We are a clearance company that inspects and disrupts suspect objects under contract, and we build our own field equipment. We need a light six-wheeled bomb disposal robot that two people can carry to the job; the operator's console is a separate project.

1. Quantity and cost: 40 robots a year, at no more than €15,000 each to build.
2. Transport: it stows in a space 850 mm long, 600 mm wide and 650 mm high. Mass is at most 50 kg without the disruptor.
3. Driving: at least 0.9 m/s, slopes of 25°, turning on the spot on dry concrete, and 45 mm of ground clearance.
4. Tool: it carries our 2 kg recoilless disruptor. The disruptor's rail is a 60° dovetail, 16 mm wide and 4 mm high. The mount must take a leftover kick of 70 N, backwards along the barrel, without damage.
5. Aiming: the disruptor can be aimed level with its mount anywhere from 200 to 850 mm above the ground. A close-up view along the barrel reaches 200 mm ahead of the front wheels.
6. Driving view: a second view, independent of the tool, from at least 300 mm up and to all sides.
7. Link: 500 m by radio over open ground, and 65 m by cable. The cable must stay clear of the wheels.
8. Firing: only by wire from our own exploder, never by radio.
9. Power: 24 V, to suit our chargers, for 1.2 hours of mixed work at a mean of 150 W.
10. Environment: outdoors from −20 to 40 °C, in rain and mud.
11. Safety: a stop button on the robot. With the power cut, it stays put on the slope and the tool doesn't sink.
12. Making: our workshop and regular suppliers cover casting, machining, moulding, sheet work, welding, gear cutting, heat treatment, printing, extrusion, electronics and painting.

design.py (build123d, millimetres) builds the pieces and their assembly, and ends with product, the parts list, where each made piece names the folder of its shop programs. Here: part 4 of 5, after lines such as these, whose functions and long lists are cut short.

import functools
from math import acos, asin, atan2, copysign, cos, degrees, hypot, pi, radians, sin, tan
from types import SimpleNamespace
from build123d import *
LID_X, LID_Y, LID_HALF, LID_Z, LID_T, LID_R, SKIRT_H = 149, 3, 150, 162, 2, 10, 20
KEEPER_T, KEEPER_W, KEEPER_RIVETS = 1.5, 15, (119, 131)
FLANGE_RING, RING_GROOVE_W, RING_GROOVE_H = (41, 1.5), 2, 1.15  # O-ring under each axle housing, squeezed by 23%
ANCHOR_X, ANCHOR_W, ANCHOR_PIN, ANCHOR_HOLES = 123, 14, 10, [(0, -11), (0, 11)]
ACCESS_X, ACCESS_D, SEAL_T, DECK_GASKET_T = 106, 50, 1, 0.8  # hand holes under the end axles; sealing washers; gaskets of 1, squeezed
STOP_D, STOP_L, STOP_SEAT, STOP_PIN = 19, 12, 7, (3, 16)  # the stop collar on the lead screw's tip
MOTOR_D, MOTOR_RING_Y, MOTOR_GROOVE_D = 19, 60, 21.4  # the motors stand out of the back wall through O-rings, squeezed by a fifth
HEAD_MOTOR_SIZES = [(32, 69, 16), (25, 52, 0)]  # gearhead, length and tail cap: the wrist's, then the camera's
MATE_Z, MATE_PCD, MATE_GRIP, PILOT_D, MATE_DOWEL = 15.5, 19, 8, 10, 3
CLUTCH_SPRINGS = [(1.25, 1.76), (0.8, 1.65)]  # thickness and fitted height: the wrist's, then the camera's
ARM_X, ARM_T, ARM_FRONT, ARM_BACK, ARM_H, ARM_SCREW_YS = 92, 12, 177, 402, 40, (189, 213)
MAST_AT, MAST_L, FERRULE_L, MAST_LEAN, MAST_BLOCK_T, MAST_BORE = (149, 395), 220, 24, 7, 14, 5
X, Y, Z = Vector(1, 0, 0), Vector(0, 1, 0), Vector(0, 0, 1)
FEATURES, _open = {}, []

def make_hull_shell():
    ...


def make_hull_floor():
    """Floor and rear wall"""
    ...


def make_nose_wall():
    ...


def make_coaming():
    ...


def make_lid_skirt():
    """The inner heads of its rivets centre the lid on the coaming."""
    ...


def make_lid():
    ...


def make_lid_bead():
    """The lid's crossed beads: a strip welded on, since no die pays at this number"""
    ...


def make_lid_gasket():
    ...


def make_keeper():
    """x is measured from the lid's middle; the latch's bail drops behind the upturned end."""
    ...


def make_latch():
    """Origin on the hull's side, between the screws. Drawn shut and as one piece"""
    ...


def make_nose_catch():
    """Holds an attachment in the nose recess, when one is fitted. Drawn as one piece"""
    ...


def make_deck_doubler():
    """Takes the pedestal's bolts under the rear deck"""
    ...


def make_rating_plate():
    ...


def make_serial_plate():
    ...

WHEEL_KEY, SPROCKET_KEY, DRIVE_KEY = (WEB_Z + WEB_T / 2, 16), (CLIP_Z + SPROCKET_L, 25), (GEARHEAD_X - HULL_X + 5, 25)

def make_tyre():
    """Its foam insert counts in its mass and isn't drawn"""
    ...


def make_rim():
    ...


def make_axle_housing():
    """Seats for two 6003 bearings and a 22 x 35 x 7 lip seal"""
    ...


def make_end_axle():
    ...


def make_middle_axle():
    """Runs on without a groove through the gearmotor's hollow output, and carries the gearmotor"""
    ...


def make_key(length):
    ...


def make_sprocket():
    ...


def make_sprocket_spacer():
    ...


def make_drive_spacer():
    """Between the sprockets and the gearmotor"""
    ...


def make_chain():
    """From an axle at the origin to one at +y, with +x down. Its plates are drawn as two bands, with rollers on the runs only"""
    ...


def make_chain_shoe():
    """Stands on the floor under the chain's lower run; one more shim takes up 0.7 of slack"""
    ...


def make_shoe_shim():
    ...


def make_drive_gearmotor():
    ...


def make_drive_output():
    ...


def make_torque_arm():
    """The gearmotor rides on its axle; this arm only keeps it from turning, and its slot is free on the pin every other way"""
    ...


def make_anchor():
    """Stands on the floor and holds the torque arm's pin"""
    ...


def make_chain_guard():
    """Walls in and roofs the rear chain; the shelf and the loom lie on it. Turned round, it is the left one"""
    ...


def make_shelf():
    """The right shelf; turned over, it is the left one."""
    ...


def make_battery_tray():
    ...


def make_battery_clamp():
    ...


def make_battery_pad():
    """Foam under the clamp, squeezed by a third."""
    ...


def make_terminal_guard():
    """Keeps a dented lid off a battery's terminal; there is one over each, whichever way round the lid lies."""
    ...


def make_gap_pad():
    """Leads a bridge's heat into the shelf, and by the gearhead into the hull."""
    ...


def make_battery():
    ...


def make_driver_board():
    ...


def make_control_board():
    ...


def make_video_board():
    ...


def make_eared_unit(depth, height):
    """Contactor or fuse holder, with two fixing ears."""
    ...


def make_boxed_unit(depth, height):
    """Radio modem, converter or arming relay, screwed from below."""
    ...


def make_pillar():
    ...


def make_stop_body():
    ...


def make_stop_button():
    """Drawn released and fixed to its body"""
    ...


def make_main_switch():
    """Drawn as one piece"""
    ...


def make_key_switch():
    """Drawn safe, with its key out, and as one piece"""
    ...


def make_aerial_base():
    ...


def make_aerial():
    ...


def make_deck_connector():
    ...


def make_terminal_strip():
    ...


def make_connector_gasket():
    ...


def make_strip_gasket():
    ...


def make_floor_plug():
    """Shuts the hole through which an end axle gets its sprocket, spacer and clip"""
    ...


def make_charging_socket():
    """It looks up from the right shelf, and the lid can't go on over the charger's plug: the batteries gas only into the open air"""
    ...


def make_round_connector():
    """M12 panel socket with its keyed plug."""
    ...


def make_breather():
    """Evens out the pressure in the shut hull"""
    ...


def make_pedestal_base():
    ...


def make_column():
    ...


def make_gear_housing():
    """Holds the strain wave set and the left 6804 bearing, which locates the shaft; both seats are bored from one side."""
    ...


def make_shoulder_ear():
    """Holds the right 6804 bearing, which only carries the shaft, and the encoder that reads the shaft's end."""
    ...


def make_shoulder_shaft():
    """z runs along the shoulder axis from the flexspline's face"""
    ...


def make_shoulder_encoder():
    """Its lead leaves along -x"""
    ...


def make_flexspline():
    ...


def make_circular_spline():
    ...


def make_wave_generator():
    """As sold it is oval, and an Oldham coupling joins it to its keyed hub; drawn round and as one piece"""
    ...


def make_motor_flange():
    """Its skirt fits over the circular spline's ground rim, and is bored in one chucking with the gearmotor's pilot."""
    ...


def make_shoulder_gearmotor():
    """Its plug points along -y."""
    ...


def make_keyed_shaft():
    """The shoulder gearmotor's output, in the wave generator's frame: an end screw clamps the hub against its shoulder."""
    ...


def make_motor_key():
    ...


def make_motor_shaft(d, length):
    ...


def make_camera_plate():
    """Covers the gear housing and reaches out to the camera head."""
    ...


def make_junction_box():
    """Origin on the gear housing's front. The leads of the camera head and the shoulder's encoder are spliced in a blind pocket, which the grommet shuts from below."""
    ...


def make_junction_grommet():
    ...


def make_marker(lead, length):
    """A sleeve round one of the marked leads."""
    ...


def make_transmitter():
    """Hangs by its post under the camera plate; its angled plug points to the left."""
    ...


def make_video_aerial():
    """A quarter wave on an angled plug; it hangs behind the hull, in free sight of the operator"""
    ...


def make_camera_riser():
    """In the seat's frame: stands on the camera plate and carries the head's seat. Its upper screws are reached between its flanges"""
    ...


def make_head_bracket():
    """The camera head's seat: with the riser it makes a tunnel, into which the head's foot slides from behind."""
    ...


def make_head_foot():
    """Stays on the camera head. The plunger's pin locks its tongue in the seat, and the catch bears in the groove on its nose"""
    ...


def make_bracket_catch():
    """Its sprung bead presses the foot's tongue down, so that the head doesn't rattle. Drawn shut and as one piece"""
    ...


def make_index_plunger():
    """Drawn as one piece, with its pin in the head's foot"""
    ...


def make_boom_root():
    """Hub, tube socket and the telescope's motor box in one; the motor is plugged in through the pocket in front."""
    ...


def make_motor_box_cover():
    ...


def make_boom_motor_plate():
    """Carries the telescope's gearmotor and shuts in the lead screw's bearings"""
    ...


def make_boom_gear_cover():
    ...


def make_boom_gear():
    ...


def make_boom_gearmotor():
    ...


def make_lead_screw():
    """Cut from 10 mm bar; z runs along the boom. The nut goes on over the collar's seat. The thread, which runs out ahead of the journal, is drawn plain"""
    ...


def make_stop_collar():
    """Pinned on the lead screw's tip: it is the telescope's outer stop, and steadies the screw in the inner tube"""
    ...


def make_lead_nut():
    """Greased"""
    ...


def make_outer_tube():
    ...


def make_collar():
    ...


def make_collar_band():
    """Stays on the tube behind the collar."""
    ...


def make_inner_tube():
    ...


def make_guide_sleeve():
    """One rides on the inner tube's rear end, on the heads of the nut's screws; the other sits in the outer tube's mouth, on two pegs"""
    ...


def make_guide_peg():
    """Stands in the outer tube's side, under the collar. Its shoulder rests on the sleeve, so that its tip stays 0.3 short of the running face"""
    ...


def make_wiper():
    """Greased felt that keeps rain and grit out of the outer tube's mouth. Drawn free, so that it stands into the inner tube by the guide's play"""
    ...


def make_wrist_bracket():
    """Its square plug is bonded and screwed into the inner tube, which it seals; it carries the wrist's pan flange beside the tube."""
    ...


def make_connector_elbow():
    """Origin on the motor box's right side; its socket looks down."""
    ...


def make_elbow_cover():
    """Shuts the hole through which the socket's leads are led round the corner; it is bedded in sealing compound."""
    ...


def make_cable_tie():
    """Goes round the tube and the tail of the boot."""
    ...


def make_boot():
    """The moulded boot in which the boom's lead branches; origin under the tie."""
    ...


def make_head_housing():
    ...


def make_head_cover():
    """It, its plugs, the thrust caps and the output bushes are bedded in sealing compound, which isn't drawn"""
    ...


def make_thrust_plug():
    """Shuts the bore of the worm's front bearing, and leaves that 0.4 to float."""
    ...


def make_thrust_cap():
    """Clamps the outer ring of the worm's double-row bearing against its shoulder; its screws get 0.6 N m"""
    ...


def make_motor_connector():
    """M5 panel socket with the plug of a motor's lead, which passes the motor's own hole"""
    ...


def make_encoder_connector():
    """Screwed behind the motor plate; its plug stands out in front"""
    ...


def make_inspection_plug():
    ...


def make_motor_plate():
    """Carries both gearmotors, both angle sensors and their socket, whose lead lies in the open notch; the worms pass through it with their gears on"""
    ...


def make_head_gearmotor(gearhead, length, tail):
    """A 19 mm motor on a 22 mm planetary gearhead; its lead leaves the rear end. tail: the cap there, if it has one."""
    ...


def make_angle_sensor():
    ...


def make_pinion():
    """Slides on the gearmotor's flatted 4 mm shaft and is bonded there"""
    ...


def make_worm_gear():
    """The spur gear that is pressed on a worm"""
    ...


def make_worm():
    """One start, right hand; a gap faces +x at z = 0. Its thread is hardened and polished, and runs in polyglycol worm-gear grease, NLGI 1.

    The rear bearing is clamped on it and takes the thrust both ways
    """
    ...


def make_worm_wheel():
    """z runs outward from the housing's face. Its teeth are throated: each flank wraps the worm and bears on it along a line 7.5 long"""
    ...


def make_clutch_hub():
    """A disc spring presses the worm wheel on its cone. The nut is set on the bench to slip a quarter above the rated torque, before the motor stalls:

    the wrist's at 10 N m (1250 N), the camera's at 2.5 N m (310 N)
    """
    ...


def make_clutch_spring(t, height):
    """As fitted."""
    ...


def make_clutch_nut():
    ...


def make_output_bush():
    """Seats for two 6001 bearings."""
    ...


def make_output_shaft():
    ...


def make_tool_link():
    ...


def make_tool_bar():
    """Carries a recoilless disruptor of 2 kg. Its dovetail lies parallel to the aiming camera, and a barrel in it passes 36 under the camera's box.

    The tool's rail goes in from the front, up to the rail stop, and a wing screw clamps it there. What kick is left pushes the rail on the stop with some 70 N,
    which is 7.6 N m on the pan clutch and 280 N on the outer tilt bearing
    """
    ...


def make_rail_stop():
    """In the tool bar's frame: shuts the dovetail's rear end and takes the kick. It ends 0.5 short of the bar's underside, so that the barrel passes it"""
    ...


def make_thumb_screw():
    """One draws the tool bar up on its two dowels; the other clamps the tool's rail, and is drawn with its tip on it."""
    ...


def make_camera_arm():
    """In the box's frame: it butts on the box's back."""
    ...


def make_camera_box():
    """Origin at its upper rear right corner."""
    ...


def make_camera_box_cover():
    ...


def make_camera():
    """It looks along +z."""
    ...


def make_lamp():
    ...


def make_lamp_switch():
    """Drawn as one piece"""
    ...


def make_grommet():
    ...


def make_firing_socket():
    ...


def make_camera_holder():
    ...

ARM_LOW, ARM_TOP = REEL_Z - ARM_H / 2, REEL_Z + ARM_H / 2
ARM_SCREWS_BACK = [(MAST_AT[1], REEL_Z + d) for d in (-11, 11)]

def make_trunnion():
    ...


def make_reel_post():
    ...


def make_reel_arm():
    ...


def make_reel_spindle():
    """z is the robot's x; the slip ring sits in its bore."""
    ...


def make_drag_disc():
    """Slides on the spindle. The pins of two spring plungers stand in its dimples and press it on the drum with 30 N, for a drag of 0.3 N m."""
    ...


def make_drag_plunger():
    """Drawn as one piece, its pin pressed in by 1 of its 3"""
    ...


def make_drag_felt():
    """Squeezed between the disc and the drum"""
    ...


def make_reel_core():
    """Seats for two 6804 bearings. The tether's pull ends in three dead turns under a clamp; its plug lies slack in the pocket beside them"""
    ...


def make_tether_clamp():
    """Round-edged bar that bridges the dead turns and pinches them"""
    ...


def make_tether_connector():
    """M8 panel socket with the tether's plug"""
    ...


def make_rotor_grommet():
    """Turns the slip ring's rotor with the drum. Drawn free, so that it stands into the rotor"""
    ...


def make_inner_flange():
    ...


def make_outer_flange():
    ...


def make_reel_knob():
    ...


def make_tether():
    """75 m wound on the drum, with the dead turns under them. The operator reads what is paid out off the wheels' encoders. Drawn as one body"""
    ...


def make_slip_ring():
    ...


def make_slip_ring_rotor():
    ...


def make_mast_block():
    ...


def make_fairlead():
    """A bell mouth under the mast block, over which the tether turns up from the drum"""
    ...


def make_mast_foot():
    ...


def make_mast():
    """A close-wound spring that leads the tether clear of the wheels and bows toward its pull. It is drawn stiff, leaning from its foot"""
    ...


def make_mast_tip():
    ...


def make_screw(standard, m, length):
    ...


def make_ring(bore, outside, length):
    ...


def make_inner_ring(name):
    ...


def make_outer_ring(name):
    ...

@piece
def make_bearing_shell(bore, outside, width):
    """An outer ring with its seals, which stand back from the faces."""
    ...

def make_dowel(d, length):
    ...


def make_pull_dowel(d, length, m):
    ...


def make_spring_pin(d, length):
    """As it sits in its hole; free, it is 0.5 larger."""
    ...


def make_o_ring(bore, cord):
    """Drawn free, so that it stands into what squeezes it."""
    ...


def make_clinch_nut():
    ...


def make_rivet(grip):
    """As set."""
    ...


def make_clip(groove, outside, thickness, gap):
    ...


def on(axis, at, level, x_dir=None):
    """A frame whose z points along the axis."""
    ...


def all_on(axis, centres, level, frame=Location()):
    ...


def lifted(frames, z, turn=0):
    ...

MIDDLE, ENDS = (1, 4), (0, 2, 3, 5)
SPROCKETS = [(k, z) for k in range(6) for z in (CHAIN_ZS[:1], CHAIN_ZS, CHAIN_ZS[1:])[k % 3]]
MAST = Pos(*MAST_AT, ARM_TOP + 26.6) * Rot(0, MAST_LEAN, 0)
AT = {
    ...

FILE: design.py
    "Mast block screw, thread lock": all_on(-X, ARM_SCREWS_BACK, ARM_X),
    "Fairlead": [Pos(*MAST_AT, ARM_LOW - 4)],
    "Mast foot": [Pos(*MAST_AT, ARM_TOP)],
    "Tether mast": [MAST],
    "Mast ferrule": lifted([MAST], MAST_L),
    "Mast tip": lifted([MAST], MAST_L + FERRULE_L),
    "Mast screw, thread lock": [on(X, (MAST_AT[1], ARM_TOP - 16), MAST_AT[0] + 20)],
}

if __name__ == "__main__":
    assembly = Compound(children=[
        *[at * make_hull_shell() for at in AT["Hull shell"]],  # Hull shell
        *[at * make_hull_floor() for at in AT["Hull floor"]],  # Hull floor
        *[at * make_nose_wall() for at in AT["Nose wall"]],  # Nose wall
        *[at * make_coaming() for at in AT["Coaming"]],  # Coaming
        *[at * make_lid() for at in AT["Lid"]],  # Lid
        *[at * make_lid_skirt() for at in AT["Lid skirt"]],  # Lid skirt
        *[at * make_lid_bead() for at in AT["Lid bead"]],  # Lid bead
        *[at * make_lid_gasket() for at in AT["Lid gasket"]],  # Lid gasket
        *[at * make_terminal_guard() for at in AT["Terminal guard"]],  # Terminal guard
        *[at * make_keeper() for at in AT["Keeper"]],  # Keeper
        *[at * make_rivet(LID_T + KEEPER_T) for at in AT["Keeper rivet"]],  # Keeper rivet
        *[at * make_rivet(LID_T) for at in AT["Skirt rivet"]],  # Skirt rivet
        *[at * make_latch() for at in AT["Latch"]],  # Latch
        *[at * make_screw("ISO7380", 3, 6) for at in AT["Latch screw, thread lock"]],  # Latch screw, thread lock
        *[at * make_nose_catch() for at in AT["Nose catch"]],  # Nose catch
        *[at * make_screw("ISO7380", 3, 5) for at in AT["Catch screw, thread lock"]],  # Catch screw, thread lock
        *[at * make_deck_doubler() for at in AT["Deck doubler"]],  # Deck doubler
        *[at * make_screw("ISO4017", 8, 16) for at in AT["Doubler bolt, thread lock"]],  # Doubler bolt, thread lock
        *[at * make_rating_plate() for at in AT["Rating plate"]],  # Rating plate
        *[at * make_serial_plate() for at in AT["Serial plate"]],  # Serial plate
        *[at * make_clinch_nut() for at in AT["Axle nut"]],  # Axle nut
        *[at * make_axle_housing() for at in AT["Axle housing"]],  # Axle housing
        *[at * make_o_ring(*FLANGE_RING) for at in AT["Housing ring"]],  # Housing ring
        *[at * make_screw("ISO4762", 5, 12) for at in AT["Axle housing screw, thread lock"]],  # Axle housing screw, thread lock
        *[at * make_inner_ring("6003") for at in AT["Axle bearing inner"]],  # Axle bearing inner
        *[at * make_outer_ring("6003") for at in AT["Axle bearing outer"]],  # Axle bearing outer
        *[at * make_ring(22, 35, 7) for at in AT["Axle seal"]],  # Axle seal
        *[at * make_end_axle() for at in AT["End axle"]],  # End axle
        *[at * make_middle_axle() for at in AT["Middle axle"]],  # Middle axle
        *[at * make_key(WHEEL_KEY[1]) for at in AT["Wheel key"]],  # Wheel key
        *[at * make_key(SPROCKET_KEY[1]) for at in AT["Sprocket key"]],  # Sprocket key
        *[at * make_sprocket() for at in AT["Sprocket"]],  # Sprocket
        *[at * make_sprocket_spacer() for at in AT["Sprocket spacer"]],  # Sprocket spacer
        *[at * make_clip(12, 23, 1.3, 10.2) for at in AT["Axle clip"]],  # Axle clip
        *[at * make_chain() for at in AT["Chain"]],  # Chain
        *[at * make_chain_shoe() for at in AT["Chain shoe"]],  # Chain shoe
        *[at * make_shoe_shim() for at in AT["Shoe shim"]],  # Shoe shim
        *[at * make_screw("ISO7380", 5, 16) for at in AT["Shoe screw, nylon patch"]],  # Shoe screw, nylon patch
        *[at * make_rim() for at in AT["Rim"]],  # Rim
        *[at * make_tyre() for at in AT["Tyre"]],  # Tyre
        *[at * make_ring(6.4, 24, 2) for at in AT["Wheel washer"]],  # Wheel washer
        *[at * make_screw("ISO4017", 6, 16) for at in AT["Wheel bolt, thread lock"]],  # Wheel bolt, thread lock
        *[at * make_drive_gearmotor() for at in AT["Drive gearmotor"]],  # Drive gearmotor
        *[at * make_drive_output() for at in AT["Drive output"]],  # Drive output
        *[at * make_drive_spacer() for at in AT["Drive spacer"]],  # Drive spacer
        *[at * make_ring(6.4, 24, 2) for at in AT["Drive washer"]],  # Drive washer
        *[at * make_screw("ISO4017", 6, 16) for at in AT["Drive bolt, thread lock"]],  # Drive bolt, thread lock
        *[at * make_torque_arm() for at in AT["Torque arm"]],  # Torque arm
        *[at * make_screw("ISO10642", 5, 12) for at in AT["Gearmotor screw, thread lock"]],  # Gearmotor screw, thread lock
        *[at * make_anchor() for at in AT["Anchor"]],  # Anchor
        *[at * make_dowel(ANCHOR_PIN, 22) for at in AT["Anchor pin"]],  # Anchor pin
        *[at * make_screw("ISO7380", 5, 16) for at in AT["Anchor screw, thread lock"]],  # Anchor screw, thread lock
        *[at * make_chain_guard() for at in AT["Chain guard"]],  # Chain guard
        *[at * make_screw("ISO7380", 4, 8) for at in AT["Guard screw, thread lock"]],  # Guard screw, thread lock
        *[at * make_ring(5.2, 10, SEAL_T) for at in AT["Belly washer M5"]],  # Belly washer M5
        *[at * make_ring(4.2, 9, SEAL_T) for at in AT["Belly washer M4"]],  # Belly washer M4
        *[at * make_floor_plug() for at in AT["Floor plug"]],  # Floor plug
        *[at * make_battery_tray() for at in AT["Battery tray"]],  # Battery tray
        *[at * make_screw("ISO7380", 4, 8) for at in AT["Tray screw, thread lock"]],  # Tray screw, thread lock
        *[at * make_battery() for at in AT["Battery"]],  # Battery
        *[at * make_battery_clamp() for at in AT["Battery clamp"]],  # Battery clamp
        *[at * make_battery_pad() for at in AT["Battery pad"]],  # Battery pad
        *[at * make_screw("ISO7380", 4, 8) for at in AT["Clamp screw, thread lock"]],  # Clamp screw, thread lock
        *[at * make_shelf() for at in AT["Shelf"]],  # Shelf
        *[at * make_screw("ISO7380", 4, 8) for at in AT["Shelf screw, thread lock"]],  # Shelf screw, thread lock
        *[at * make_pillar() for at in AT["Pillar"]],  # Pillar
        *[at * make_screw("ISO7380", 4, 10) for at in AT["Pillar screw, thread lock"]],  # Pillar screw, thread lock
        *[at * make_ring(3, 4.2, 8) for at in AT["Board standoff"]],  # Board standoff
        *[at * make_gap_pad() for at in AT["Thermal pad"]],  # Thermal pad
        *[at * make_driver_board() for at in AT["Driver board"]],  # Driver board
        *[at * make_control_board() for at in AT["Control board"]],  # Control board
        *[at * make_video_board() for at in AT["Video board"]],  # Video board
        *[at * make_screw("ISO7380", 3, 6) for at in AT["Board screw, thread lock"]],  # Board screw, thread lock
        *[at * make_eared_unit(30, 28) for at in AT["Contactor"]],  # Contactor
        *[at * make_eared_unit(20, 20) for at in AT["Fuse holder"]],  # Fuse holder
        *[at * make_screw("ISO7380", 4, 8) for at in AT["Unit screw, thread lock"]],  # Unit screw, thread lock
        *[at * make_boxed_unit(60, 24) for at in AT["Radio modem"]],  # Radio modem
        *[at * make_boxed_unit(34, 26) for at in AT["Converter"]],  # Converter
        *[at * make_boxed_unit(20, 24) for at in AT["Arming relay"]],  # Arming relay
        *[at * make_screw("ISO7380", 4, 10) for at in AT["Floor screw, thread lock"]],  # Floor screw, thread lock
        *[at * make_stop_body() for at in AT["Stop button body"]],  # Stop button body
        *[at * make_stop_button() for at in AT["Stop button"]],  # Stop button
        *[at * make_main_switch() for at in AT["Main switch"]],  # Main switch
        *[at * make_key_switch() for at in AT["Key switch"]],  # Key switch
        *[at * make_aerial_base() for at in AT["Aerial socket"]],  # Aerial socket
        *[at * make_aerial() for at in AT["Aerial"]],  # Aerial
        *[at * make_deck_connector() for at in AT["Deck connector"]],  # Deck connector
        *[at * make_connector_gasket() for at in AT["Connector gasket"]],  # Connector gasket
        *[at * make_screw("ISO7380", 3, 8) for at in AT["Connector screw, thread lock"]],  # Connector screw, thread lock
        *[at * make_terminal_strip() for at in AT["Terminal strip"]],  # Terminal strip
        *[at * make_strip_gasket() for at in AT["Strip gasket"]],  # Strip gasket
        *[at * make_screw("ISO7380", 3, 10) for at in AT["Strip screw, thread lock"]],  # Strip screw, thread lock
        *[at * make_charging_socket() for at in AT["Charging socket"]],  # Charging socket
        *[at * make_breather() for at in AT["Breather"]],  # Breather
        *[at * make_round_connector() for at in AT["Tail connector"]],  # Tail connector
        *[at * make_round_connector() for at in AT["Firing connector"]],  # Firing connector
        *[at * make_pedestal_base() for at in AT["Pedestal base"]],  # Pedestal base
        *[at * make_screw("ISO4017", 8, 25) for at in AT["Base bolt, thread lock"]],  # Base bolt, thread lock
        *[at * make_column() for at in AT["Column"]],  # Column
        *[at * make_screw("ISO10642", 8, 20) for at in AT["Column screw, thread lock"]],  # Column screw, thread lock
        *[at * make_dowel(6, 55) for at in AT["Column dowel"]],  # Column dowel
        *[at * make_gear_housing() for at in AT["Gear housing"]],  # Gear housing
        *[at * make_shoulder_ear() for at in AT["Shoulder ear"]],  # Shoulder ear
        *[at * make_inner_ring("6804") for at in AT["Shoulder bearing inner"]],  # Shoulder bearing inner
        *[at * make_outer_ring("6804") for at in AT["Shoulder bearing outer"]],  # Shoulder bearing outer
        *[at * make_ring(4.3, 12, 1) for at in AT["Bearing washer"]],  # Bearing washer
        *[at * make_screw("ISO7380", 4, 8) for at in AT["Bearing screw, thread lock"]],  # Bearing screw, thread lock
        *[at * make_ring(20.1, 24, 2) for at in AT["Shoulder shim"]],  # Shoulder shim
        *[at * make_shoulder_shaft() for at in AT["Shoulder shaft"]],  # Shoulder shaft
        *[at * make_pull_dowel(8, 45, 5) for at in AT["Shoulder pin"]],  # Shoulder pin
        *[at * make_dowel(6, 3) for at in AT["Shoulder magnet"]],  # Shoulder magnet
        *[at * make_shoulder_encoder() for at in AT["Shoulder encoder"]],  # Shoulder encoder
        *[at * make_screw("ISO7380", 3, 10) for at in AT["Encoder screw, thread lock"]],  # Encoder screw, thread lock
        *[at * make_flexspline() for at in AT["Flexspline"]],  # Flexspline
        *[at * make_circular_spline() for at in AT["Circular spline"]],  # Circular spline
        *[at * make_wave_generator() for at in AT["Wave generator"]],  # Wave generator
        *[at * make_motor_key() for at in AT["Hub key"]],  # Hub key
        *[at * make_ring(3.2, 12, 1) for at in AT["Hub washer"]],  # Hub washer
        *[at * make_screw("ISO7380", 3, 8) for at in AT["Hub screw, thread lock"]],  # Hub screw, thread lock
        *[at * make_screw("ISO4762", 5, 10) for at in AT["Flexspline screw, thread lock"]],  # Flexspline screw, thread lock
        *[at * make_motor_flange() for at in AT["Motor flange"]],  # Motor flange
        *[at * make_screw("ISO4762", 3, 25) for at in AT["Spline screw, thread lock"]],  # Spline screw, thread lock
        *[at * make_shoulder_gearmotor() for at in AT["Shoulder gearmotor"]],  # Shoulder gearmotor
        *[at * make_keyed_shaft() for at in AT["Shoulder motor shaft"]],  # Shoulder motor shaft
        *[at * make_screw("ISO4762", 3, 10) for at in AT["Shoulder motor screw, thread lock"]],  # Shoulder motor screw, thread lock
        *[at * make_junction_box() for at in AT["Junction box"]],  # Junction box
        *[at * make_screw("ISO10642", 3, 20) for at in AT["Junction screw, thread lock"]],  # Junction screw, thread lock
        *[at * make_junction_grommet() for at in AT["Junction grommet"]],  # Junction grommet
        *[at * make_camera_plate() for at in AT["Camera plate"]],  # Camera plate
        *[at * make_screw("ISO10642", 4, 12) for at in AT["Plate screw, thread lock"]],  # Plate screw, thread lock
        *[at * make_transmitter() for at in AT["Video transmitter"]],  # Video transmitter
        *[at * make_video_aerial() for at in AT["Video aerial"]],  # Video aerial
        *[at * make_camera_riser() for at in AT["Camera riser"]],  # Camera riser
        *[at * make_head_bracket() for at in AT["Head bracket"]],  # Head bracket
        *[at * make_head_foot() for at in AT["Head foot"]],  # Head foot
        *[at * make_screw("ISO10642", 4, 12) for at in AT["Bracket screw, thread lock"]],  # Bracket screw, thread lock
        *[at * make_bracket_catch() for at in AT["Bracket catch"]],  # Bracket catch
        *[at * make_screw("ISO7380", 3, 6) for at in AT["Bracket catch screw, thread lock"]],  # Bracket catch screw, thread lock
        *[at * make_index_plunger() for at in AT["Index plunger"]],  # Index plunger
        *[at * make_boom_root() for at in AT["Boom root"]],  # Boom root
        *[at * make_motor_box_cover() for at in AT["Motor box cover"]],  # Motor box cover
        *[at * make_screw("ISO10642", 3, 8) for at in AT["Motor box screw, thread lock"]],  # Motor box screw, thread lock
        *[at * make_outer_tube() for at in AT["Outer tube"]],  # Outer tube
        *[at * make_spring_pin(4, 6) for at in AT["Tube pin"]],  # Tube pin
        *[at * make_collar() for at in AT["Collar"]],  # Collar
        *[at * make_collar_band() for at in AT["Collar band"]],  # Collar band
        *[at * make_screw("ISO7380", 4, 4) for at in AT["Guide screw, thread lock"]],  # Guide screw, thread lock
        *[at * make_inner_tube() for at in AT["Inner tube"]],  # Inner tube
        *[at * make_guide_sleeve() for at in AT["Guide sleeve"]],  # Guide sleeve
        *[at * make_guide_peg() for at in AT["Guide peg"]],  # Guide peg
        *[at * make_wiper() for at in AT["Tube wiper"]],  # Tube wiper
        *[at * make_lead_screw() for at in AT["Lead screw"]],  # Lead screw
        *[at * make_stop_collar() for at in AT["Stop collar"]],  # Stop collar

        *[at * make_spring_pin(*STOP_PIN) for at in AT["Stop collar pin"]],  # Stop collar pin
        *[at * make_lead_nut() for at in AT["Lead nut"]],  # Lead nut
        *[at * make_screw("ISO4762", 4, 4) for at in AT["Nut screw, thread lock"]],  # Nut screw, thread lock
        *[at * make_inner_ring("608") for at in AT["Lead bearing inner"]],  # Lead bearing inner
        *[at * make_outer_ring("608") for at in AT["Lead bearing outer"]],  # Lead bearing outer
        *[at * make_ring(8.1, 12, 6) for at in AT["Gear spacer"]],  # Gear spacer
        *[at * make_boom_gear() for at in AT["Boom gear"]],  # Boom gear
        *[at * make_screw("ISO4026", 4, 5) for at in AT["Gear screw, thread lock"]],  # Gear screw, thread lock
        *[at * make_ring(4.3, 12, 1) for at in AT["Lead washer"]],  # Lead washer
        *[at * make_screw("ISO7380", 4, 8) for at in AT["Lead end screw, thread lock"]],  # Lead end screw, thread lock
        *[at * make_boom_gearmotor() for at in AT["Boom gearmotor"]],  # Boom gearmotor
        *[at * make_motor_shaft(8, 22) for at in AT["Boom motor shaft"]],  # Boom motor shaft
        *[at * make_boom_motor_plate() for at in AT["Boom motor plate"]],  # Boom motor plate
        *[at * make_screw("ISO10642", 3, 8) for at in AT["Boom motor screw, thread lock"]],  # Boom motor screw, thread lock
        *[at * make_boom_gear_cover() for at in AT["Boom gear cover"]],  # Boom gear cover
        *[at * make_screw("ISO4762", 3, 30) for at in AT["Gear cover screw, thread lock"]],  # Gear cover screw, thread lock
        *[at * make_connector_elbow() for at in AT["Connector elbow"]],  # Connector elbow
        *[at * make_screw("ISO4762", 3, 20) for at in AT["Elbow screw, thread lock"]],  # Elbow screw, thread lock
        *[at * make_elbow_cover() for at in AT["Elbow cover"]],  # Elbow cover
        *[at * make_screw("ISO10642", 2, 5) for at in AT["Elbow cover screw, thread lock"]],  # Elbow cover screw, thread lock
        *[at * make_round_connector() for at in AT["Round connector"]],  # Round connector
        *[at * make_cable_tie() for at in AT["Cable tie"]],  # Cable tie
        *[at * make_boot() for at in AT["Harness splice"]],  # Harness splice
        *[at * make_marker(0, 8) for at in AT["Motor lead marker"]],  # Motor lead marker
        *[at * make_marker(1, 8) for at in AT["Video lead marker"]],  # Video lead marker
        *[at * make_marker(2, 24) for at in AT["Trunk marker"]],  # Trunk marker
        *[at * make_wrist_bracket() for at in AT["Wrist bracket"]],  # Wrist bracket
        *[at * make_screw("ISO7380", 4, 16) for at in AT["Tip screw, thread lock"]],  # Tip screw, thread lock
        *[at * make_head_housing() for at in AT["Head housing"]],  # Head housing
        *[at * make_head_cover() for at in AT["Head cover"]],  # Head cover
        *[at * make_screw("ISO4762", 2.5, 12) for at in AT["Head cover screw, thread lock"]],  # Head cover screw, thread lock
        *[at * make_thrust_plug() for at in AT["Thrust plug"]],  # Thrust plug
        *[at * make_inspection_plug() for at in AT["Inspection plug"]],  # Inspection plug
        *[at * make_motor_plate() for at in AT["Motor plate"]],  # Motor plate
        *[at * make_screw("ISO7380", 3, 8) for at in AT["Motor plate screw, thread lock"]],  # Motor plate screw, thread lock
        *[at * make_head_gearmotor(*HEAD_MOTOR_SIZES[0]) for at in AT["Wrist gearmotor"]],  # Wrist gearmotor
        *[at * make_motor_shaft(4, 7.5) for at in AT["Wrist motor shaft"]],  # Wrist motor shaft
        *[at * make_head_gearmotor(*HEAD_MOTOR_SIZES[1]) for at in AT["Camera gearmotor"]],  # Camera gearmotor
        *[at * make_motor_shaft(4, 7.5) for at in AT["Camera motor shaft"]],  # Camera motor shaft
        *[at * make_o_ring(MOTOR_D, 1.5) for at in AT["Motor ring"]],  # Motor ring
        *[at * make_motor_connector() for at in AT["Motor connector"]],  # Motor connector
        *[at * make_encoder_connector() for at in AT["Encoder connector"]],  # Encoder connector
        *[at * make_angle_sensor() for at in AT["Angle encoder"]],  # Angle encoder
        *[at * make_screw("ISO10642", 2, 5) for at in AT["Motor screw, thread lock"]],  # Motor screw, thread lock
        *[at * make_pinion() for at in AT["Pinion"]],  # Pinion
        *[at * make_worm_gear() for at in AT["Spur gear"]],  # Spur gear
        *[at * make_worm() for at in AT["Worm"]],  # Worm
        *[at * make_inner_ring("695") for at in AT["Worm bearing inner"]],  # Worm bearing inner
        *[at * make_outer_ring("695") for at in AT["Worm bearing outer"]],  # Worm bearing outer
        *[at * make_inner_ring("30/6") for at in AT["Thrust bearing inner"]],  # Thrust bearing inner
        *[at * make_outer_ring("30/6") for at in AT["Thrust bearing outer"]],  # Thrust bearing outer
        *[at * make_ring(3.2, 9, 0.8) for at in AT["Worm washer"]],  # Worm washer
        *[at * make_screw("ISO7380", 3, 8) for at in AT["Worm end screw, thread lock"]],  # Worm end screw, thread lock
        *[at * make_thrust_cap() for at in AT["Thrust cap"]],  # Thrust cap
        *[at * make_screw("ISO7380", 3, 10) for at in AT["Thrust cap screw, thread lock"]],  # Thrust cap screw, thread lock
        *[at * make_worm_wheel() for at in AT["Worm wheel"]],  # Worm wheel
        *[at * make_clutch_hub() for at in AT["Clutch hub"]],  # Clutch hub
        *[at * make_clutch_spring(*CLUTCH_SPRINGS[0]) for at in AT["Clutch disc spring"]],  # Clutch disc spring
        *[at * make_clutch_spring(*CLUTCH_SPRINGS[1]) for at in AT["Camera disc spring"]],  # Camera disc spring
        *[at * make_clutch_nut() for at in AT["Clutch nut, thread lock"]],  # Clutch nut, thread lock
        *[at * make_spring_pin(4, 16) for at in AT["Wheel pin"]],  # Wheel pin
        *[at * make_output_bush() for at in AT["Output bush"]],  # Output bush
        *[at * make_screw("ISO4762", 3, 10) for at in AT["Bush screw, thread lock"]],  # Bush screw, thread lock
        *[at * make_inner_ring("6001") for at in AT["Output bearing inner"]],  # Output bearing inner
        *[at * make_outer_ring("6001") for at in AT["Output bearing outer"]],  # Output bearing outer
        *[at * make_output_shaft() for at in AT["Output shaft"]],  # Output shaft
        *[at * make_dowel(6, 3) for at in AT["Encoder magnet"]],  # Encoder magnet
        *[at * make_dowel(MATE_DOWEL, 8) for at in AT["Flange dowel"]],  # Flange dowel
        *[at * make_screw("ISO4762", 3, 12) for at in AT["Flange screw, thread lock"]],  # Flange screw, thread lock
        *[at * make_tool_link() for at in AT["Tool link"]],  # Tool link
        *[at * make_tool_bar() for at in AT["Tool bar"]],  # Tool bar
        *[at * make_dowel(4, 16) for at in AT["Bar dowel"]],  # Bar dowel
        *[at * make_rail_stop() for at in AT["Rail stop"]],  # Rail stop
        *[at * make_screw("ISO7380", 4, 10) for at in AT["Rail stop screw, thread lock"]],  # Rail stop screw, thread lock
        *[at * make_thumb_screw() for at in AT["Thumb screw"]],  # Thumb screw
        *[at * make_camera_arm() for at in AT["Camera arm"]],  # Camera arm
        *[at * make_screw("ISO4762", 4, 20) for at in AT["Arm screw, thread lock"]],  # Arm screw, thread lock
        *[at * make_camera_box() for at in AT["Camera box"]],  # Camera box
        *[at * make_screw("ISO4762", 3, 8) for at in AT["Box screw, thread lock"]],  # Box screw, thread lock
        *[at * make_camera_box_cover() for at in AT["Camera box cover"]],  # Camera box cover
        *[at * make_screw("ISO7380", 3, 6) for at in AT["Box cover screw, thread lock"]],  # Box cover screw, thread lock
        *[at * make_camera() for at in AT["Camera"]],  # Camera
        *[at * make_lamp() for at in AT["Lamp"]],  # Lamp
        *[at * make_lamp_switch() for at in AT["Lamp switch"]],  # Lamp switch
        *[at * make_firing_socket() for at in AT["Firing socket"]],  # Firing socket
        *[at * make_grommet() for at in AT["Box grommet"]],  # Box grommet
        *[at * make_camera_holder() for at in AT["Camera holder"]],  # Camera holder
        *[at * make_screw("ISO4026", 2.5, 3) for at in AT["Camera screw, thread lock"]],  # Camera screw, thread lock
        *[at * make_trunnion() for at in AT["Trunnion"]],  # Trunnion
        *[at * make_reel_post() for at in AT["Reel post"]],  # Reel post
        *[at * make_screw("ISO10642", 5, 35) for at in AT["Trunnion screw, thread lock"]],  # Trunnion screw, thread lock
        *[at * make_reel_arm() for at in AT["Reel arm"]],  # Reel arm
        *[at * make_screw("ISO10642", 6, 25) for at in AT["Reel arm screw, thread lock"]],  # Reel arm screw, thread lock
        *[at * make_reel_spindle() for at in AT["Reel spindle"]],  # Reel spindle
        *[at * make_screw("ISO4762", 4, 12) for at in AT["Spindle screw, thread lock"]],  # Spindle screw, thread lock
        *[at * make_drag_disc() for at in AT["Drag disc"]],  # Drag disc
        *[at * make_drag_felt() for at in AT["Drag felt"]],  # Drag felt
        *[at * make_drag_plunger() for at in AT["Drag plunger"]],  # Drag plunger
        *[at * make_inner_ring("6804") for at in AT["Reel bearing inner"]],  # Reel bearing inner
        *[at * make_outer_ring("6804") for at in AT["Reel bearing outer"]],  # Reel bearing outer
        *[at * make_clip(19, 24, 1.2, 3) for at in AT["Reel circlip"]],  # Reel circlip
        *[at * make_reel_core() for at in AT["Reel core"]],  # Reel core
        *[at * make_inner_flange() for at in AT["Inner flange"]],  # Inner flange
        *[at * make_outer_flange() for at in AT["Outer flange"]],  # Outer flange
        *[at * make_screw("ISO10642", 3, 10) for at in AT["Reel screw, thread lock"]],  # Reel screw, thread lock
        *[at * make_reel_knob() for at in AT["Reel knob"]],  # Reel knob
        *[at * make_screw("ISO10642", 4, 16) for at in AT["Knob screw, nylon patch"]],  # Knob screw, nylon patch
        *[at * make_tether() for at in AT["Tether"]],  # Tether
        *[at * make_tether_clamp() for at in AT["Tether clamp"]],  # Tether clamp
        *[at * make_screw("ISO10642", 3, 12) for at in AT["Tether clamp screw, thread lock"]],  # Tether clamp screw, thread lock
        *[at * make_tether_connector() for at in AT["Tether connector"]],  # Tether connector
        *[at * make_rotor_grommet() for at in AT["Rotor grommet"]],  # Rotor grommet
        *[at * make_slip_ring() for at in AT["Slip ring"]],  # Slip ring
        *[at * make_slip_ring_rotor() for at in AT["Slip ring rotor"]],  # Slip ring rotor
        *[at * make_mast_block() for at in AT["Mast block"]],  # Mast block
        *[at * make_screw("ISO10642", 5, 20) for at in AT["Mast block screw, thread lock"]],  # Mast block screw, thread lock
        *[at * make_fairlead() for at in AT["Fairlead"]],  # Fairlead
        *[at * make_mast_foot() for at in AT["Mast foot"]],  # Mast foot
        *[at * make_mast() for at in AT["Tether mast"]],  # Tether mast
        *[at * make_ring(MAST_BORE, 12, FERRULE_L) for at in AT["Mast ferrule"]],  # Mast ferrule
        *[at * make_mast_tip() for at in AT["Mast tip"]],  # Mast tip
        *[at * make_screw("ISO4026", 4, 16) for at in AT["Mast screw, thread lock"]],  # Mast screw, thread lock
    ])

# ---------------------------------------------------------------- Product

SHEET, ALU, TUBING, STEEL, INOX, ACETAL = "aluminium 5052-H32", "aluminium 6061-T6", "aluminium 6063-T6", "steel C45", "stainless steel 304", "acetal (POM)"
BLACK, ORANGE, BARE = "#1d1e24 paint", "#ff960f paint", "aluminium"


def made(folder, material, finish, make):
    threads = FEATURES[make].threads if make in FEATURES else []
    return {"folder": folder, "material": material, "finish": finish, **({"threads": threads} if threads else {})}


def bought(name, **facts):
    return {"bought": name, **facts}

def pieces():
    return {
    "Hull shell": made("hull_shell", SHEET, BLACK, make_hull_shell),
    "Hull floor": made("hull_floor", SHEET, BLACK, make_hull_floor),
    "Nose wall": made("nose_wall", SHEET, BLACK, make_nose_wall),
    "Coaming": made("coaming", SHEET, BLACK, make_coaming),
    "Lid": made("lid", SHEET, BLACK, make_lid),
    "Lid skirt": made("lid_skirt", SHEET, BLACK, make_lid_skirt),
    "Lid bead": made("lid_bead", SHEET, BLACK, make_lid_bead),
    "Lid gasket": made("lid_gasket", "foam", "black rubber", make_lid_gasket),
    "Terminal guard": made("terminal_guard", "rubber EPDM", "black rubber", make_terminal_guard),
    "Keeper": made("keeper", INOX, "stainless steel", make_keeper),
    "Keeper rivet": bought("RIVET 3x3.5", finish="stainless steel"),
    "Skirt rivet": bought("RIVET 3x2", finish=BLACK),
    "Latch": bought("stainless draw latch with wire bail, 55 mm", finish="stainless steel", grams=32),
    "Latch screw, thread lock": bought("ISO7380 M3x6"),
    "Nose catch": bought("stainless slide catch, 38 mm", finish="stainless steel", grams=15),
    "Catch screw, thread lock": bought("ISO7380 M3x5"),
    "Deck doubler": made("deck_doubler", ALU, BARE, make_deck_doubler),
    "Doubler bolt, thread lock": bought("ISO4017 M8x16"),
    "Rating plate": made("rating_plate", SHEET, "#4a4c52 paint", make_rating_plate),
    "Serial plate": made("serial_plate", SHEET, "#77797e paint", make_serial_plate),
    "Axle nut": bought("CLINCH M5"),
    "Axle housing": made("axle_housing", ALU, BLACK, make_axle_housing),
    "Housing ring": bought("ORING 41x1.5", material="rubber NBR"),
    "Axle housing screw, thread lock": bought("ISO4762 M5x12"),
    "Axle bearing inner": bought("BEARING 6003"),
    "Axle bearing outer": bought("BEARING 6003"),
    "Axle seal": bought("radial lip seal 22 x 35 x 7 NBR", finish="black rubber", grams=7, material="rubber NBR"),
    "End axle": made("end_axle", STEEL, "zinc steel", make_end_axle),
    "Middle axle": made("middle_axle", STEEL, "zinc steel", make_middle_axle),
    "Wheel key": bought("parallel key DIN 6885 A 5 x 5 x 16", finish="steel", grams=3),
    "Sprocket key": bought("parallel key DIN 6885 A 5 x 5 x 25", finish="steel", grams=5),
    "Sprocket": bought("sprocket 06B-1, 14 teeth, bore 16 with keyway", finish="blackened steel", grams=70),
    "Sprocket spacer": made("sprocket_spacer", ALU, BARE, make_sprocket_spacer),
    "Axle clip": bought("DIN6799 12"),
    "Chain": bought("roller chain 06B-1, 9.525 mm pitch, 58 links", finish="blackened steel", grams=225),
    "Chain shoe": made("chain_shoe", ACETAL, "white plastic", make_chain_shoe),
    "Shoe shim": made("shoe_shim", SHEET, BARE, make_shoe_shim),
    "Shoe screw, nylon patch": bought("ISO7380 M5x16"),
    "Rim": made("rim", ALU, BLACK, make_rim),
    "Tyre": bought("chevron tyre 180 x 96 with foam insert", finish="#4b4845 rubber", grams=800, material="rubber NR"),
    "Wheel washer": bought("large washer 6.4 x 24 x 2, stainless", finish="stainless steel", grams=6),
    "Wheel bolt, thread lock": bought("ISO4017 M6x16"),
    "Drive gearmotor": bought("DC gear motor 24 V 150 W, 3500 rpm, 33:1, right-angle hollow shaft 16, with encoder, 1 N m brake and suppression capacitors",
                              finish="dark grey paint", grams=2150, threads=FEATURES[make_drive_gearmotor].threads),
    "Drive output": bought("DC gear motor 24 V 150 W, 3500 rpm, 33:1, right-angle hollow shaft 16, with encoder, 1 N m brake and suppression capacitors",
                           finish="steel", grams=170),
    "Drive spacer": made("drive_spacer", ALU, BARE, make_drive_spacer),
    "Drive washer": bought("large washer 6.4 x 24 x 2, stainless", finish="stainless steel", grams=6),
    "Drive bolt, thread lock": bought("ISO4017 M6x16"),
    "Torque arm": made("torque_arm", "structural steel S355", "zinc steel", make_torque_arm),
    "Gearmotor screw, thread lock": bought("ISO10642 M5x12"),
    "Anchor": made("anchor", ALU, BARE, make_anchor),
    "Anchor pin": bought("ISO2338 10x22"),
    "Anchor screw, thread lock": bought("ISO7380 M5x16"),
    "Chain guard": made("chain_guard", SHEET, BARE, make_chain_guard),
    "Guard screw, thread lock": bought("ISO7380 M4x8"),
    "Belly washer M5": bought("bonded sealing washer M5, 10 x 1", finish="zinc steel", grams=0.4),
    "Belly washer M4": bought("bonded sealing washer M4, 9 x 1", finish="zinc steel", grams=0.3),
    "Floor plug": bought("blind grommet for a 50 mm hole in 4 mm sheet", finish="black rubber", grams=13, material="rubber EPDM"),
    "Battery tray": made("battery_tray", SHEET, BARE, make_battery_tray),
    "Tray screw, thread lock": bought("ISO7380 M4x8"),
    "Battery": bought("sealed lead battery 12 V 12 Ah", finish="dark grey plastic", grams=3900),
    "Battery clamp": made("battery_clamp", "structural steel S355", "zinc steel", make_battery_clamp),
    "Battery pad": made("battery_pad", "foam", "black rubber", make_battery_pad),
    "Clamp screw, thread lock": bought("ISO7380 M4x8"),
    "Shelf": made("shelf", SHEET, BARE, make_shelf),
    "Shelf screw, thread lock": bought("ISO7380 M4x8"),
    "Pillar": bought("hexagon spacer M4 x 60, 8 across flats", finish="zinc steel", grams=23, threads=FEATURES[make_pillar].threads),
    "Pillar screw, thread lock": bought("ISO7380 M4x10"),
    "Board standoff": bought("STANDOFF M3x8"),
    "Thermal pad": bought("thermal gap pad 58 x 16 x 5, 3 W/mK, insulating, self-adhesive", finish="#9fb4c8 rubber", grams=12, material="silicone"),
    "Driver board": made("driver_board", "FR4", "green", make_driver_board),
    "Control board": made("control_board", "FR4", "green", make_control_board),
    "Video board": made("video_board", "FR4", "green", make_video_board),
    "Board screw, thread lock": bought("ISO7380 M3x6"),
    "Contactor": bought("contactor relay 70 A, coil 24 V", finish="black plastic", grams=60),
    "Fuse holder": bought("twin fuse holder with 40 A and 7.5 A blade fuses", finish="black plastic", grams=35),
    "Unit screw, thread lock": bought("ISO7380 M4x8"),
    "Radio modem": bought("radio modem 433 MHz 1 W, 12 V, with aerial socket", finish=BARE, grams=180, threads=FEATURES[make_boxed_unit].threads),
    "Converter": bought("DC converter 24 V to 12 V 5 A", finish=BARE, grams=160, threads=FEATURES[make_boxed_unit].threads),
    "Arming relay": bought("screened relay module, two changeover contacts 5 A, coil 24 V, with RF filters", finish=BARE, grams=70,
                           threads=FEATURES[make_boxed_unit].threads),
    "Floor screw, thread lock": bought("ISO7380 M4x10"),
    "Stop button body": bought("emergency stop button 16 mm, latching, 24 V 3 A", finish="stainless steel", grams=22, threads=FEATURES[make_stop_body].threads),
    "Stop button": bought("emergency stop button 16 mm, latching, 24 V 3 A", finish="#b5301c plastic", grams=2),
    "Main switch": bought("sealed toggle switch 24 V 6 A", finish="nickel", grams=15, threads=FEATURES[make_main_switch].threads),
    "Key switch": bought("sealed key switch 12 mm, 24 V 1 A", finish="black plastic", grams=18, threads=FEATURES[make_key_switch].threads),
    "Aerial socket": bought("stub aerial 433 MHz with bulkhead socket", finish="brass", grams=9, threads=FEATURES[make_aerial_base].threads),
    "Aerial": bought("stub aerial 433 MHz with bulkhead socket", finish="black rubber", grams=6),
    "Deck connector": bought("sealed round flange connector, 19 pins 5 A, with keyed plug", finish="#b9b6a0 metal", grams=70),
    "Connector gasket": made("connector_gasket", "rubber EPDM", "black rubber", make_connector_gasket),
    "Connector screw, thread lock": bought("ISO7380 M3x8"),
    "Terminal strip": bought("strip of six insulated binding posts with a potted lead bush", finish="black plastic", grams=35),
    "Strip gasket": made("strip_gasket", "rubber EPDM", "black rubber", make_strip_gasket),
    "Strip screw, thread lock": bought("ISO7380 M3x10"),
    "Charging socket": bought("keyed two-pole charging socket with fixing ears, 28 V 5 A", finish="black plastic", grams=15),
    "Breather": bought("membrane breather vent M12 x 1", finish="black plastic", grams=4, threads=FEATURES[make_breather].threads),
    "Tail connector": bought("round connector M12, 12 pins 2 A, with keyed plug", finish="nickel", grams=28, threads=FEATURES[make_round_connector].threads),
    "Firing connector": bought("screened round connector M12, 2 pins 4 A, with keyed plug", finish="nickel", grams=28, threads=FEATURES[make_round_connector].threads),
    "Pedestal base": made("pedestal_base", ALU, ORANGE, make_pedestal_base),
    "Base bolt, thread lock": bought("ISO4017 M8x25"),
    "Column": made("column", ALU, ORANGE, make_column),
    "Column screw, thread lock": bought("ISO10642 M8x20"),
    "Column dowel": bought("ISO2338 6x55"),
    "Gear housing": made("gear_housing", ALU, ORANGE, make_gear_housing),
    "Shoulder ear": made("shoulder_ear", ALU, ORANGE, make_shoulder_ear),
    "Shoulder bearing inner": bought("BEARING 6804"),
    "Shoulder bearing outer": bought("BEARING 6804"),
    "Bearing washer": bought("large washer ISO 7093 M4, 12 x 1", finish="zinc steel", grams=1),
    "Bearing screw, thread lock": bought("ISO7380 M4x8"),
    "Shoulder shim": bought("support ring 20 x 24 x 2", finish="steel", grams=2),
    "Shoulder shaft": made("shoulder_shaft", STEEL, "zinc steel", make_shoulder_shaft),
    "Shoulder pin": bought("pull dowel ISO 8735 8 x 45, tapped M5", finish="steel", grams=16, threads=FEATURES[make_pull_dowel].threads),
    "Shoulder magnet": bought("diametrically magnetised NdFeB disc magnet 6 x 3, N35", finish="nickel", grams=0.6),
    "Shoulder encoder": bought("sealed absolute Hall angle encoder 5 V, flat", finish="black plastic", grams=9),
    "Encoder screw, thread lock": bought("ISO7380 M3x10"),
    "Flexspline": bought("strain wave gear set, size 20, 100:1, with Oldham coupling", finish="steel", grams=60),
    "Circular spline": bought("strain wave gear set, size 20, 100:1, with Oldham coupling", finish="steel", grams=125),
    "Wave generator": bought("strain wave gear set, size 20, 100:1, with Oldham coupling", finish="steel", grams=85),
    "Hub key": bought("parallel key DIN 6885 A 2 x 2 x 10", finish="steel", grams=0.3),
    "Hub washer": bought("large washer 3.2 x 12 x 1", finish="zinc steel", grams=1),
    "Hub screw, thread lock": bought("ISO7380 M3x8"),
    "Flexspline screw, thread lock": bought("ISO4762 M5x10"),
    "Motor flange": made("motor_flange", ALU, BARE, make_motor_flange),
    "Spline screw, thread lock": bought("ISO4762 M3x25"),
    "Shoulder gearmotor": bought("DC gear motor 40 mm, 24 V 40 W, 5800 rpm, 23:1, 1.2 N m, with encoder, 1 N m brake at its output and suppression capacitors",
                                 finish="#a9abae metal", grams=780, threads=FEATURES[make_shoulder_gearmotor].threads),
    "Shoulder motor shaft": bought("DC gear motor 40 mm, 24 V 40 W, 5800 rpm, 23:1, 1.2 N m, with encoder, 1 N m brake at its output and suppression capacitors",
                                   finish="steel", grams=10, threads=FEATURES[make_keyed_shaft].threads),
    "Shoulder motor screw, thread lock": bought("ISO4762 M3x10"),
    "Junction box": made("junction_box", ALU, ORANGE, make_junction_box),
    "Junction screw, thread lock": bought("ISO10642 M3x20", finish=ORANGE),
    "Junction grommet": bought("split cable grommet for three leads, 20 x 10", finish="black rubber", material="rubber EPDM"),
    "Camera plate": made("camera_plate", ALU, ORANGE, make_camera_plate),
    "Plate screw, thread lock": bought("ISO10642 M4x12", finish=ORANGE),
    "Video transmitter": bought("video transmitter 1.2 GHz 12 V with post, angled plug and aerial socket", finish="#77766f metal", grams=170,
                                threads=FEATURES[make_transmitter].threads),
    "Video aerial": bought("angled whip aerial 1.2 GHz", finish="black rubber", grams=10, threads=FEATURES[make_video_aerial].threads),
    "Camera riser": made("camera_riser", ALU, ORANGE, make_camera_riser),
    "Head bracket": made("head_bracket", ALU, ORANGE, make_head_bracket),
    "Head foot": made("head_foot", ALU, ORANGE, make_head_foot),
    "Bracket screw, thread lock": bought("ISO10642 M4x12"),
    "Bracket catch": bought("stainless spring catch, 19 mm", finish="stainless steel", grams=7),
    "Bracket catch screw, thread lock": bought("ISO7380 M3x6"),
    "Index plunger": bought("index plunger M5 with a 3 mm pin", finish="#e3dcb0 metal", grams=8, threads=FEATURES[make_index_plunger].threads),
    "Boom root": made("boom_root", ALU, ORANGE, make_boom_root),
    "Motor box cover": made("motor_box_cover", SHEET, ORANGE, make_motor_box_cover),
    "Motor box screw, thread lock": bought("ISO10642 M3x8", finish=ORANGE),
    "Outer tube": made("outer_tube", TUBING, ORANGE, make_outer_tube),
    "Tube pin": bought("spring pin ISO 8752 4 x 6", finish="blackened steel", material="spring steel"),
    "Collar": made("collar", TUBING, ORANGE, make_collar),
    "Collar band": made("collar_band", TUBING, ORANGE, make_collar_band),
    "Guide screw, thread lock": bought("ISO7380 M4x4"),
    "Inner tube": made("inner_tube", TUBING, BARE, make_inner_tube),
    "Guide sleeve": made("guide_sleeve", ACETAL, "black plastic", make_guide_sleeve),
    "Guide peg": made("guide_peg", ACETAL, "black plastic", make_guide_peg),
    "Tube wiper": made("tube_wiper", "felt", "grey felt", make_wiper),
    "Lead screw": made("lead_screw", "stainless steel 303", "stainless steel", make_lead_screw),
    "Stop collar": made("stop_collar", ACETAL, "black plastic", make_stop_collar),
    "Stop collar pin": bought("spring pin ISO 8752 3 x 16", finish="blackened steel", material="spring steel"),
    "Lead nut": made("lead_nut", "phosphor bronze", "bronze", make_lead_nut),
    "Nut screw, thread lock": bought("ISO4762 M4x4"),
    "Lead bearing inner": bought("BEARING 608"),
    "Lead bearing outer": bought("BEARING 608"),
    "Gear spacer": bought("spacer sleeve 8 x 12 x 6", finish="steel", grams=3),
    "Boom gear": made("boom_gear", STEEL, "blackened steel", make_boom_gear),
    "Gear screw, thread lock": bought("ISO4026 M4x5"),
    "Lead washer": bought("large washer ISO 7093 M4, 12 x 1", finish="zinc steel", grams=1),
    "Lead end screw, thread lock": bought("ISO7380 M4x8"),
    "Boom gearmotor": bought("DC gear motor 28 mm, 24 V 20 W, 8400 rpm, 14:1, 0.25 N m, with encoder and suppression capacitors", finish="steel", grams=150,
                             threads=FEATURES[make_boom_gearmotor].threads),
    "Boom motor shaft": bought("DC gear motor 28 mm, 24 V 20 W, 8400 rpm, 14:1, 0.25 N m, with encoder and suppression capacitors", finish="steel", grams=10),
    "Boom motor plate": made("boom_motor_plate", SHEET, ORANGE, make_boom_motor_plate),
    "Boom motor screw, thread lock": bought("ISO10642 M3x8"),
    "Boom gear cover": made("boom_gear_cover", ALU, ORANGE, make_boom_gear_cover),
    "Gear cover screw, thread lock": bought("ISO4762 M3x30"),
    "Connector elbow": made("connector_elbow", ALU, ORANGE, make_connector_elbow),
    "Elbow screw, thread lock": bought("ISO4762 M3x20"),
    "Elbow cover": made("elbow_cover", SHEET, ORANGE, make_elbow_cover),
    "Elbow cover screw, thread lock": bought("ISO10642 M2x5"),
    "Round connector": bought("round connector M12, 12 pins 2 A, with keyed plug", finish="nickel", grams=28, threads=FEATURES[make_round_connector].threads),
    "Cable tie": bought("cable tie 4 mm", finish="white plastic", grams=2, material="PA6", flexible=True),
    "Harness splice": bought("moulded harness branch boot", finish="black rubber", grams=25, material="rubber CR"),
    "Motor lead marker": bought("aluminium cable marker band for 7 mm, 8 wide", finish=BARE, grams=0.4),
    "Video lead marker": bought("aluminium cable marker band for 5.5 mm, 8 wide", finish=BARE, grams=0.3),
    "Trunk marker": bought("heat-shrink cable marker sleeve for 8 mm, 24 long", finish="#e3cfc6 plastic", grams=0.5),
    "Wrist bracket": made("wrist_bracket", ALU, ORANGE, make_wrist_bracket),
    "Tip screw, thread lock": bought("ISO7380 M4x16"),
    "Head housing": made("head_housing", ALU, ORANGE, make_head_housing),
    "Head cover": made("head_cover", ALU, ORANGE, make_head_cover),
    "Head cover screw, thread lock": bought("ISO4762 M2.5x12"),
    "Thrust plug": made("thrust_plug", STEEL, "blackened steel", make_thrust_plug),
    "Inspection plug": made("inspection_plug", ALU, ORANGE, make_inspection_plug),
    "Motor plate": made("motor_plate", SHEET, BARE, make_motor_plate),
    "Motor plate screw, thread lock": bought("ISO7380 M3x8"),
    "Wrist gearmotor": bought("sealed DC gear motor 22 mm, 24 V 8 W, 10400 rpm, 109:1, 0.58 N m, with rear lead and suppression capacitors", finish="nickel", grams=125,
                              threads=FEATURES[make_head_gearmotor].threads),
    "Wrist motor shaft": bought("sealed DC gear motor 22 mm, 24 V 8 W, 10400 rpm, 109:1, 0.58 N m, with rear lead and suppression capacitors", finish="steel", grams=1.3),
    "Camera gearmotor": bought("sealed DC gear motor 22 mm, 24 V 5 W, 10200 rpm, 41:1, 0.14 N m, with rear lead and suppression capacitors", finish="nickel", grams=90,
                               threads=FEATURES[make_head_gearmotor].threads),
    "Camera motor shaft": bought("sealed DC gear motor 22 mm, 24 V 5 W, 10200 rpm, 41:1, 0.14 N m, with rear lead and suppression capacitors", finish="steel", grams=1.3),
    "Motor ring": bought("ORING 19x1.5", material="rubber NBR"),
    "Motor connector": bought("sealed round connector M5, 3 pins 1 A, with keyed plug", finish="nickel", grams=5, threads=FEATURES[make_motor_connector].threads),
    "Encoder connector": bought("panel connector, 4 pins at 1.5 mm, with keyed latching plug", finish="black plastic", grams=2,
                                threads=FEATURES[make_encoder_connector].threads),
    "Angle encoder": bought("Hall angle encoder 5 V, side-looking", finish="black plastic", grams=5, threads=FEATURES[make_angle_sensor].threads),
    "Motor screw, thread lock": bought("ISO10642 M2x5"),
    "Pinion": made("pinion", STEEL, "blackened steel", make_pinion),
    "Spur gear": made("spur_gear", STEEL, "blackened steel", make_worm_gear),
    "Worm": made("worm", "alloy steel 42CrMo4", "steel", make_worm),
    "Worm bearing inner": bought("BEARING 695"),
    "Worm bearing outer": bought("BEARING 695"),
    "Thrust bearing inner": bought("double-row angular contact ball bearing 30/6-2RS, 6 x 17 x 9, C0 1.4 kN", finish="steel", grams=3),
    "Thrust bearing outer": bought("double-row angular contact ball bearing 30/6-2RS, 6 x 17 x 9, C0 1.4 kN", finish="steel", grams=7),
    "Worm washer": bought("large washer ISO 7093 M3, 9 x 0.8", finish="zinc steel", grams=0.4),
    "Worm end screw, thread lock": bought("ISO7380 M3x8"),
    "Thrust cap": made("thrust_cap", ALU, ORANGE, make_thrust_cap),
    "Thrust cap screw, thread lock": bought("ISO7380 M3x10"),
    "Worm wheel": made("worm_wheel", "phosphor bronze", "bronze", make_worm_wheel),
    "Clutch hub": made("clutch_hub", STEEL, "blackened steel", make_clutch_hub),
    "Clutch disc spring": bought("disc spring DIN 2093 B 31.5 x 16.3 x 1.25, free height 2.15", finish="blackened steel", grams=5.6),
    "Camera disc spring": bought("disc spring DIN 2093 C 31.5 x 16.3 x 0.8, free height 1.85", finish="blackened steel", grams=3.6),
    "Clutch nut, thread lock": bought("thin steel nut M16 x 1, 22 across flats x 4", finish="zinc steel", grams=7, threads=FEATURES[make_clutch_nut].threads),
    "Wheel pin": bought("spring pin ISO 8752 4 x 16", finish="blackened steel", material="spring steel"),
    "Output bush": made("output_bush", ALU, ORANGE, make_output_bush),
    "Bush screw, thread lock": bought("ISO4762 M3x10", finish=ORANGE),
    "Output bearing inner": bought("BEARING 6001"),
    "Output bearing outer": bought("BEARING 6001"),
    "Output shaft": made("output_shaft", "stainless steel 303", "stainless steel", make_output_shaft),
    "Encoder magnet": bought("diametrically magnetised NdFeB disc magnet 6 x 3, N35", finish="nickel", grams=0.6),
    "Flange dowel": bought("ISO2338 3x8"),
    "Flange screw, thread lock": bought("ISO4762 M3x12"),
    "Tool link": made("tool_link", ALU, BARE, make_tool_link),
    "Tool bar": made("tool_bar", ALU, BARE, make_tool_bar),
    "Bar dowel": bought("ISO2338 4x16"),
    "Rail stop": made("rail_stop", "structural steel S355", "zinc steel", make_rail_stop),
    "Rail stop screw, thread lock": bought("ISO7380 M4x10"),
    "Thumb screw": bought("stainless wing screw M5 x 20 with collar", finish="stainless steel", grams=10, threads=FEATURES[make_thumb_screw].threads),
    "Camera arm": made("camera_arm", ALU, ORANGE, make_camera_arm),
    "Arm screw, thread lock": bought("ISO4762 M4x20"),
    "Camera box": made("camera_box", ALU, ORANGE, make_camera_box),
    "Box screw, thread lock": bought("ISO4762 M3x8"),
    "Camera box cover": made("camera_box_cover", SHEET, ORANGE, make_camera_box_cover),
    "Box cover screw, thread lock": bought("ISO7380 M3x6"),
    "Camera": bought("sealed colour bullet camera 20 mm, 12 V", finish="#26272b paint", grams=65),
    "Lamp": bought("sealed LED lamp 18 mm, 12 V 1 W", finish="nickel", grams=10),
    "Lamp switch": bought("miniature toggle switch with red cap", finish="#d0281e plastic", grams=5, threads=FEATURES[make_lamp_switch].threads),
    "Firing socket": bought("miniature two-pole socket M5, insulated from its shell, with RF filter", finish="nickel", grams=3,
                            threads=FEATURES[make_firing_socket].threads),
    "Box grommet": bought("cable grommet 3 mm for a 6 mm hole", finish="black rubber", material="rubber EPDM"),
    "Camera holder": made("camera_holder", ALU, ORANGE, make_camera_holder),
    "Camera screw, thread lock": bought("ISO4026 M2.5x3"),
    "Trunnion": made("trunnion", ALU, ORANGE, make_trunnion),
    "Reel post": made("reel_post", ALU, ORANGE, make_reel_post),
    "Trunnion screw, thread lock": bought("ISO10642 M5x35"),
    "Reel arm": made("reel_arm", ALU, ORANGE, make_reel_arm),
    "Reel arm screw, thread lock": bought("ISO10642 M6x25"),
    "Reel spindle": made("reel_spindle", ALU, ORANGE, make_reel_spindle),
    "Spindle screw, thread lock": bought("ISO4762 M4x12"),
    "Drag disc": made("drag_disc", SHEET, ORANGE, make_drag_disc),
    "Drag felt": made("drag_felt", "felt", "grey felt", make_drag_felt),
    "Drag plunger": bought("stainless spring plunger M6 x 12 with pin and thread lock, 15 N", finish="stainless steel", grams=2,
                           threads=FEATURES[make_drag_plunger].threads),
    "Reel bearing inner": bought("BEARING 6804"),
    "Reel bearing outer": bought("BEARING 6804"),
    "Reel circlip": bought("circlip DIN 471 20 x 1.2", finish="blackened steel", grams=1, material="spring steel"),
    "Reel core": made("reel_core", ALU, BARE, make_reel_core),
    "Inner flange": made("inner_flange", SHEET, ORANGE, make_inner_flange),
    "Outer flange": made("outer_flange", SHEET, ORANGE, make_outer_flange),
    "Reel screw, thread lock": bought("ISO10642 M3x10"),
    "Reel knob": made("reel_knob", ACETAL, "white plastic", make_reel_knob),
    "Knob screw, nylon patch": bought("ISO10642 M4x16"),
    "Tether": bought("tether cable 3 mm with 1 kN aramid braid, 75 m", finish="#232326 rubber", grams=900, material="TPU"),
    "Tether clamp": made("tether_clamp", ALU, BARE, make_tether_clamp),
    "Tether clamp screw, thread lock": bought("ISO10642 M3x12"),
    "Tether connector": bought("sealed round connector M8, 6 pins 2 A, with keyed plug", finish="nickel", grams=12, threads=FEATURES[make_tether_connector].threads),
    "Rotor grommet": bought("grommet 6 mm for a 9 mm hole in 3 mm sheet", finish="black rubber", material="rubber EPDM"),
    "Slip ring": bought("capsule slip ring 12.5 mm, 6 ways, with long rotor tube", finish=ORANGE, grams=15),
    "Slip ring rotor": bought("capsule slip ring 12.5 mm, 6 ways, with long rotor tube", finish="steel", grams=10),
    "Mast block": made("mast_block", ALU, ORANGE, make_mast_block),
    "Mast block screw, thread lock": bought("ISO10642 M5x20"),
    "Fairlead": made("fairlead", ALU, BARE, make_fairlead),
    "Mast foot": bought("close-wound cable guide 12 x 290 with brass ferrules and flared nylon tip", finish="brass", grams=30),
    "Tether mast": bought("close-wound cable guide 12 x 290 with brass ferrules and flared nylon tip", finish="#d9cf9f metal", grams=110),
    "Mast ferrule": bought("close-wound cable guide 12 x 290 with brass ferrules and flared nylon tip", finish="brass", grams=18),
    "Mast tip": bought("close-wound cable guide 12 x 290 with brass ferrules and flared nylon tip", finish="#e8e2d2 plastic", grams=6),
    "Mast screw, thread lock": bought("ISO4026 M4x16"),
    }


def n(name, *which):
    """Names of copies of a piece, counted from 0; all of them if none is given."""
    return [f"{name}-{k + 1}" for k in (which or range(len(AT[name])))]


def each(name, k, count):
    """The k-th set of count copies."""
    return n(name, *range(k * count, (k + 1) * count))


def one(*names):
    return [copy for name in names for copy in n(name)]


def nth(k, *names):
    return [n(name, k)[0] for name in names]


def pairs(first, second, kind):
    """Joins copy to copy, or runs of the longer list to one of the shorter."""
    return [[a, second[k * len(second) // len(first)], kind] for k, a in enumerate(first)]


def point(frame, *p):
    return [round(v, 3) for v in (frame * Pos(*p)).position]


def toward(frame, way=Z):
    return [round(v, 5) for v in (frame * Pos(way)).position - frame.position]


def place(copy):
    name, _, number = copy.rpartition("-")
    return AT[name][int(number) - 1]


def put(copies, way=Z, travel=30, frame=None):
    """A step: the copies come from that way, in the frame of the first of them unless another is given."""
    return {"put": copies, "from": toward(frame or place(copies[0]), way), "travel": travel}


def fit(group, way, travel, frame=Location()):
    return {"put": ["@" + group], "from": toward(frame, way), "travel": travel}


def first(copies):
    return {"put": copies}


def bearing(name, k):
    return nth(k, name + " inner", name + " outer")


WHEELS = [f"{side} {end} wheel" for side in ("left", "right") for end in ("front", "middle", "rear")]
AXES = ["wrist pan", "wrist tilt", "camera pan", "camera tilt"]
AXLE_NAMES = [n("Middle axle", MIDDLE.index(k))[0] if k in MIDDLE else n("End axle", ENDS.index(k))[0] for k in range(6)]
AXLE_SPROCKETS = [n("Sprocket", *[i for i, (axle_k, _) in enumerate(SPROCKETS) if axle_k == k]) for k in range(6)]
HEAD_MOTOR_NAMES = [nth(k % 2, f"{head} gearmotor", f"{head} motor shaft") for k, head in enumerate(("Wrist", "Wrist", "Camera", "Camera"))]
SPRING_NAMES = one("Clutch disc spring", "Camera disc spring")
FLANGE_SCREW, MOTOR_SCREW = "Flange screw, thread lock", "Motor screw, thread lock"
LEFT_STANDOFFS = [copy for k in (0, 2, 3) for copy in each("Board standoff", k, 4)]
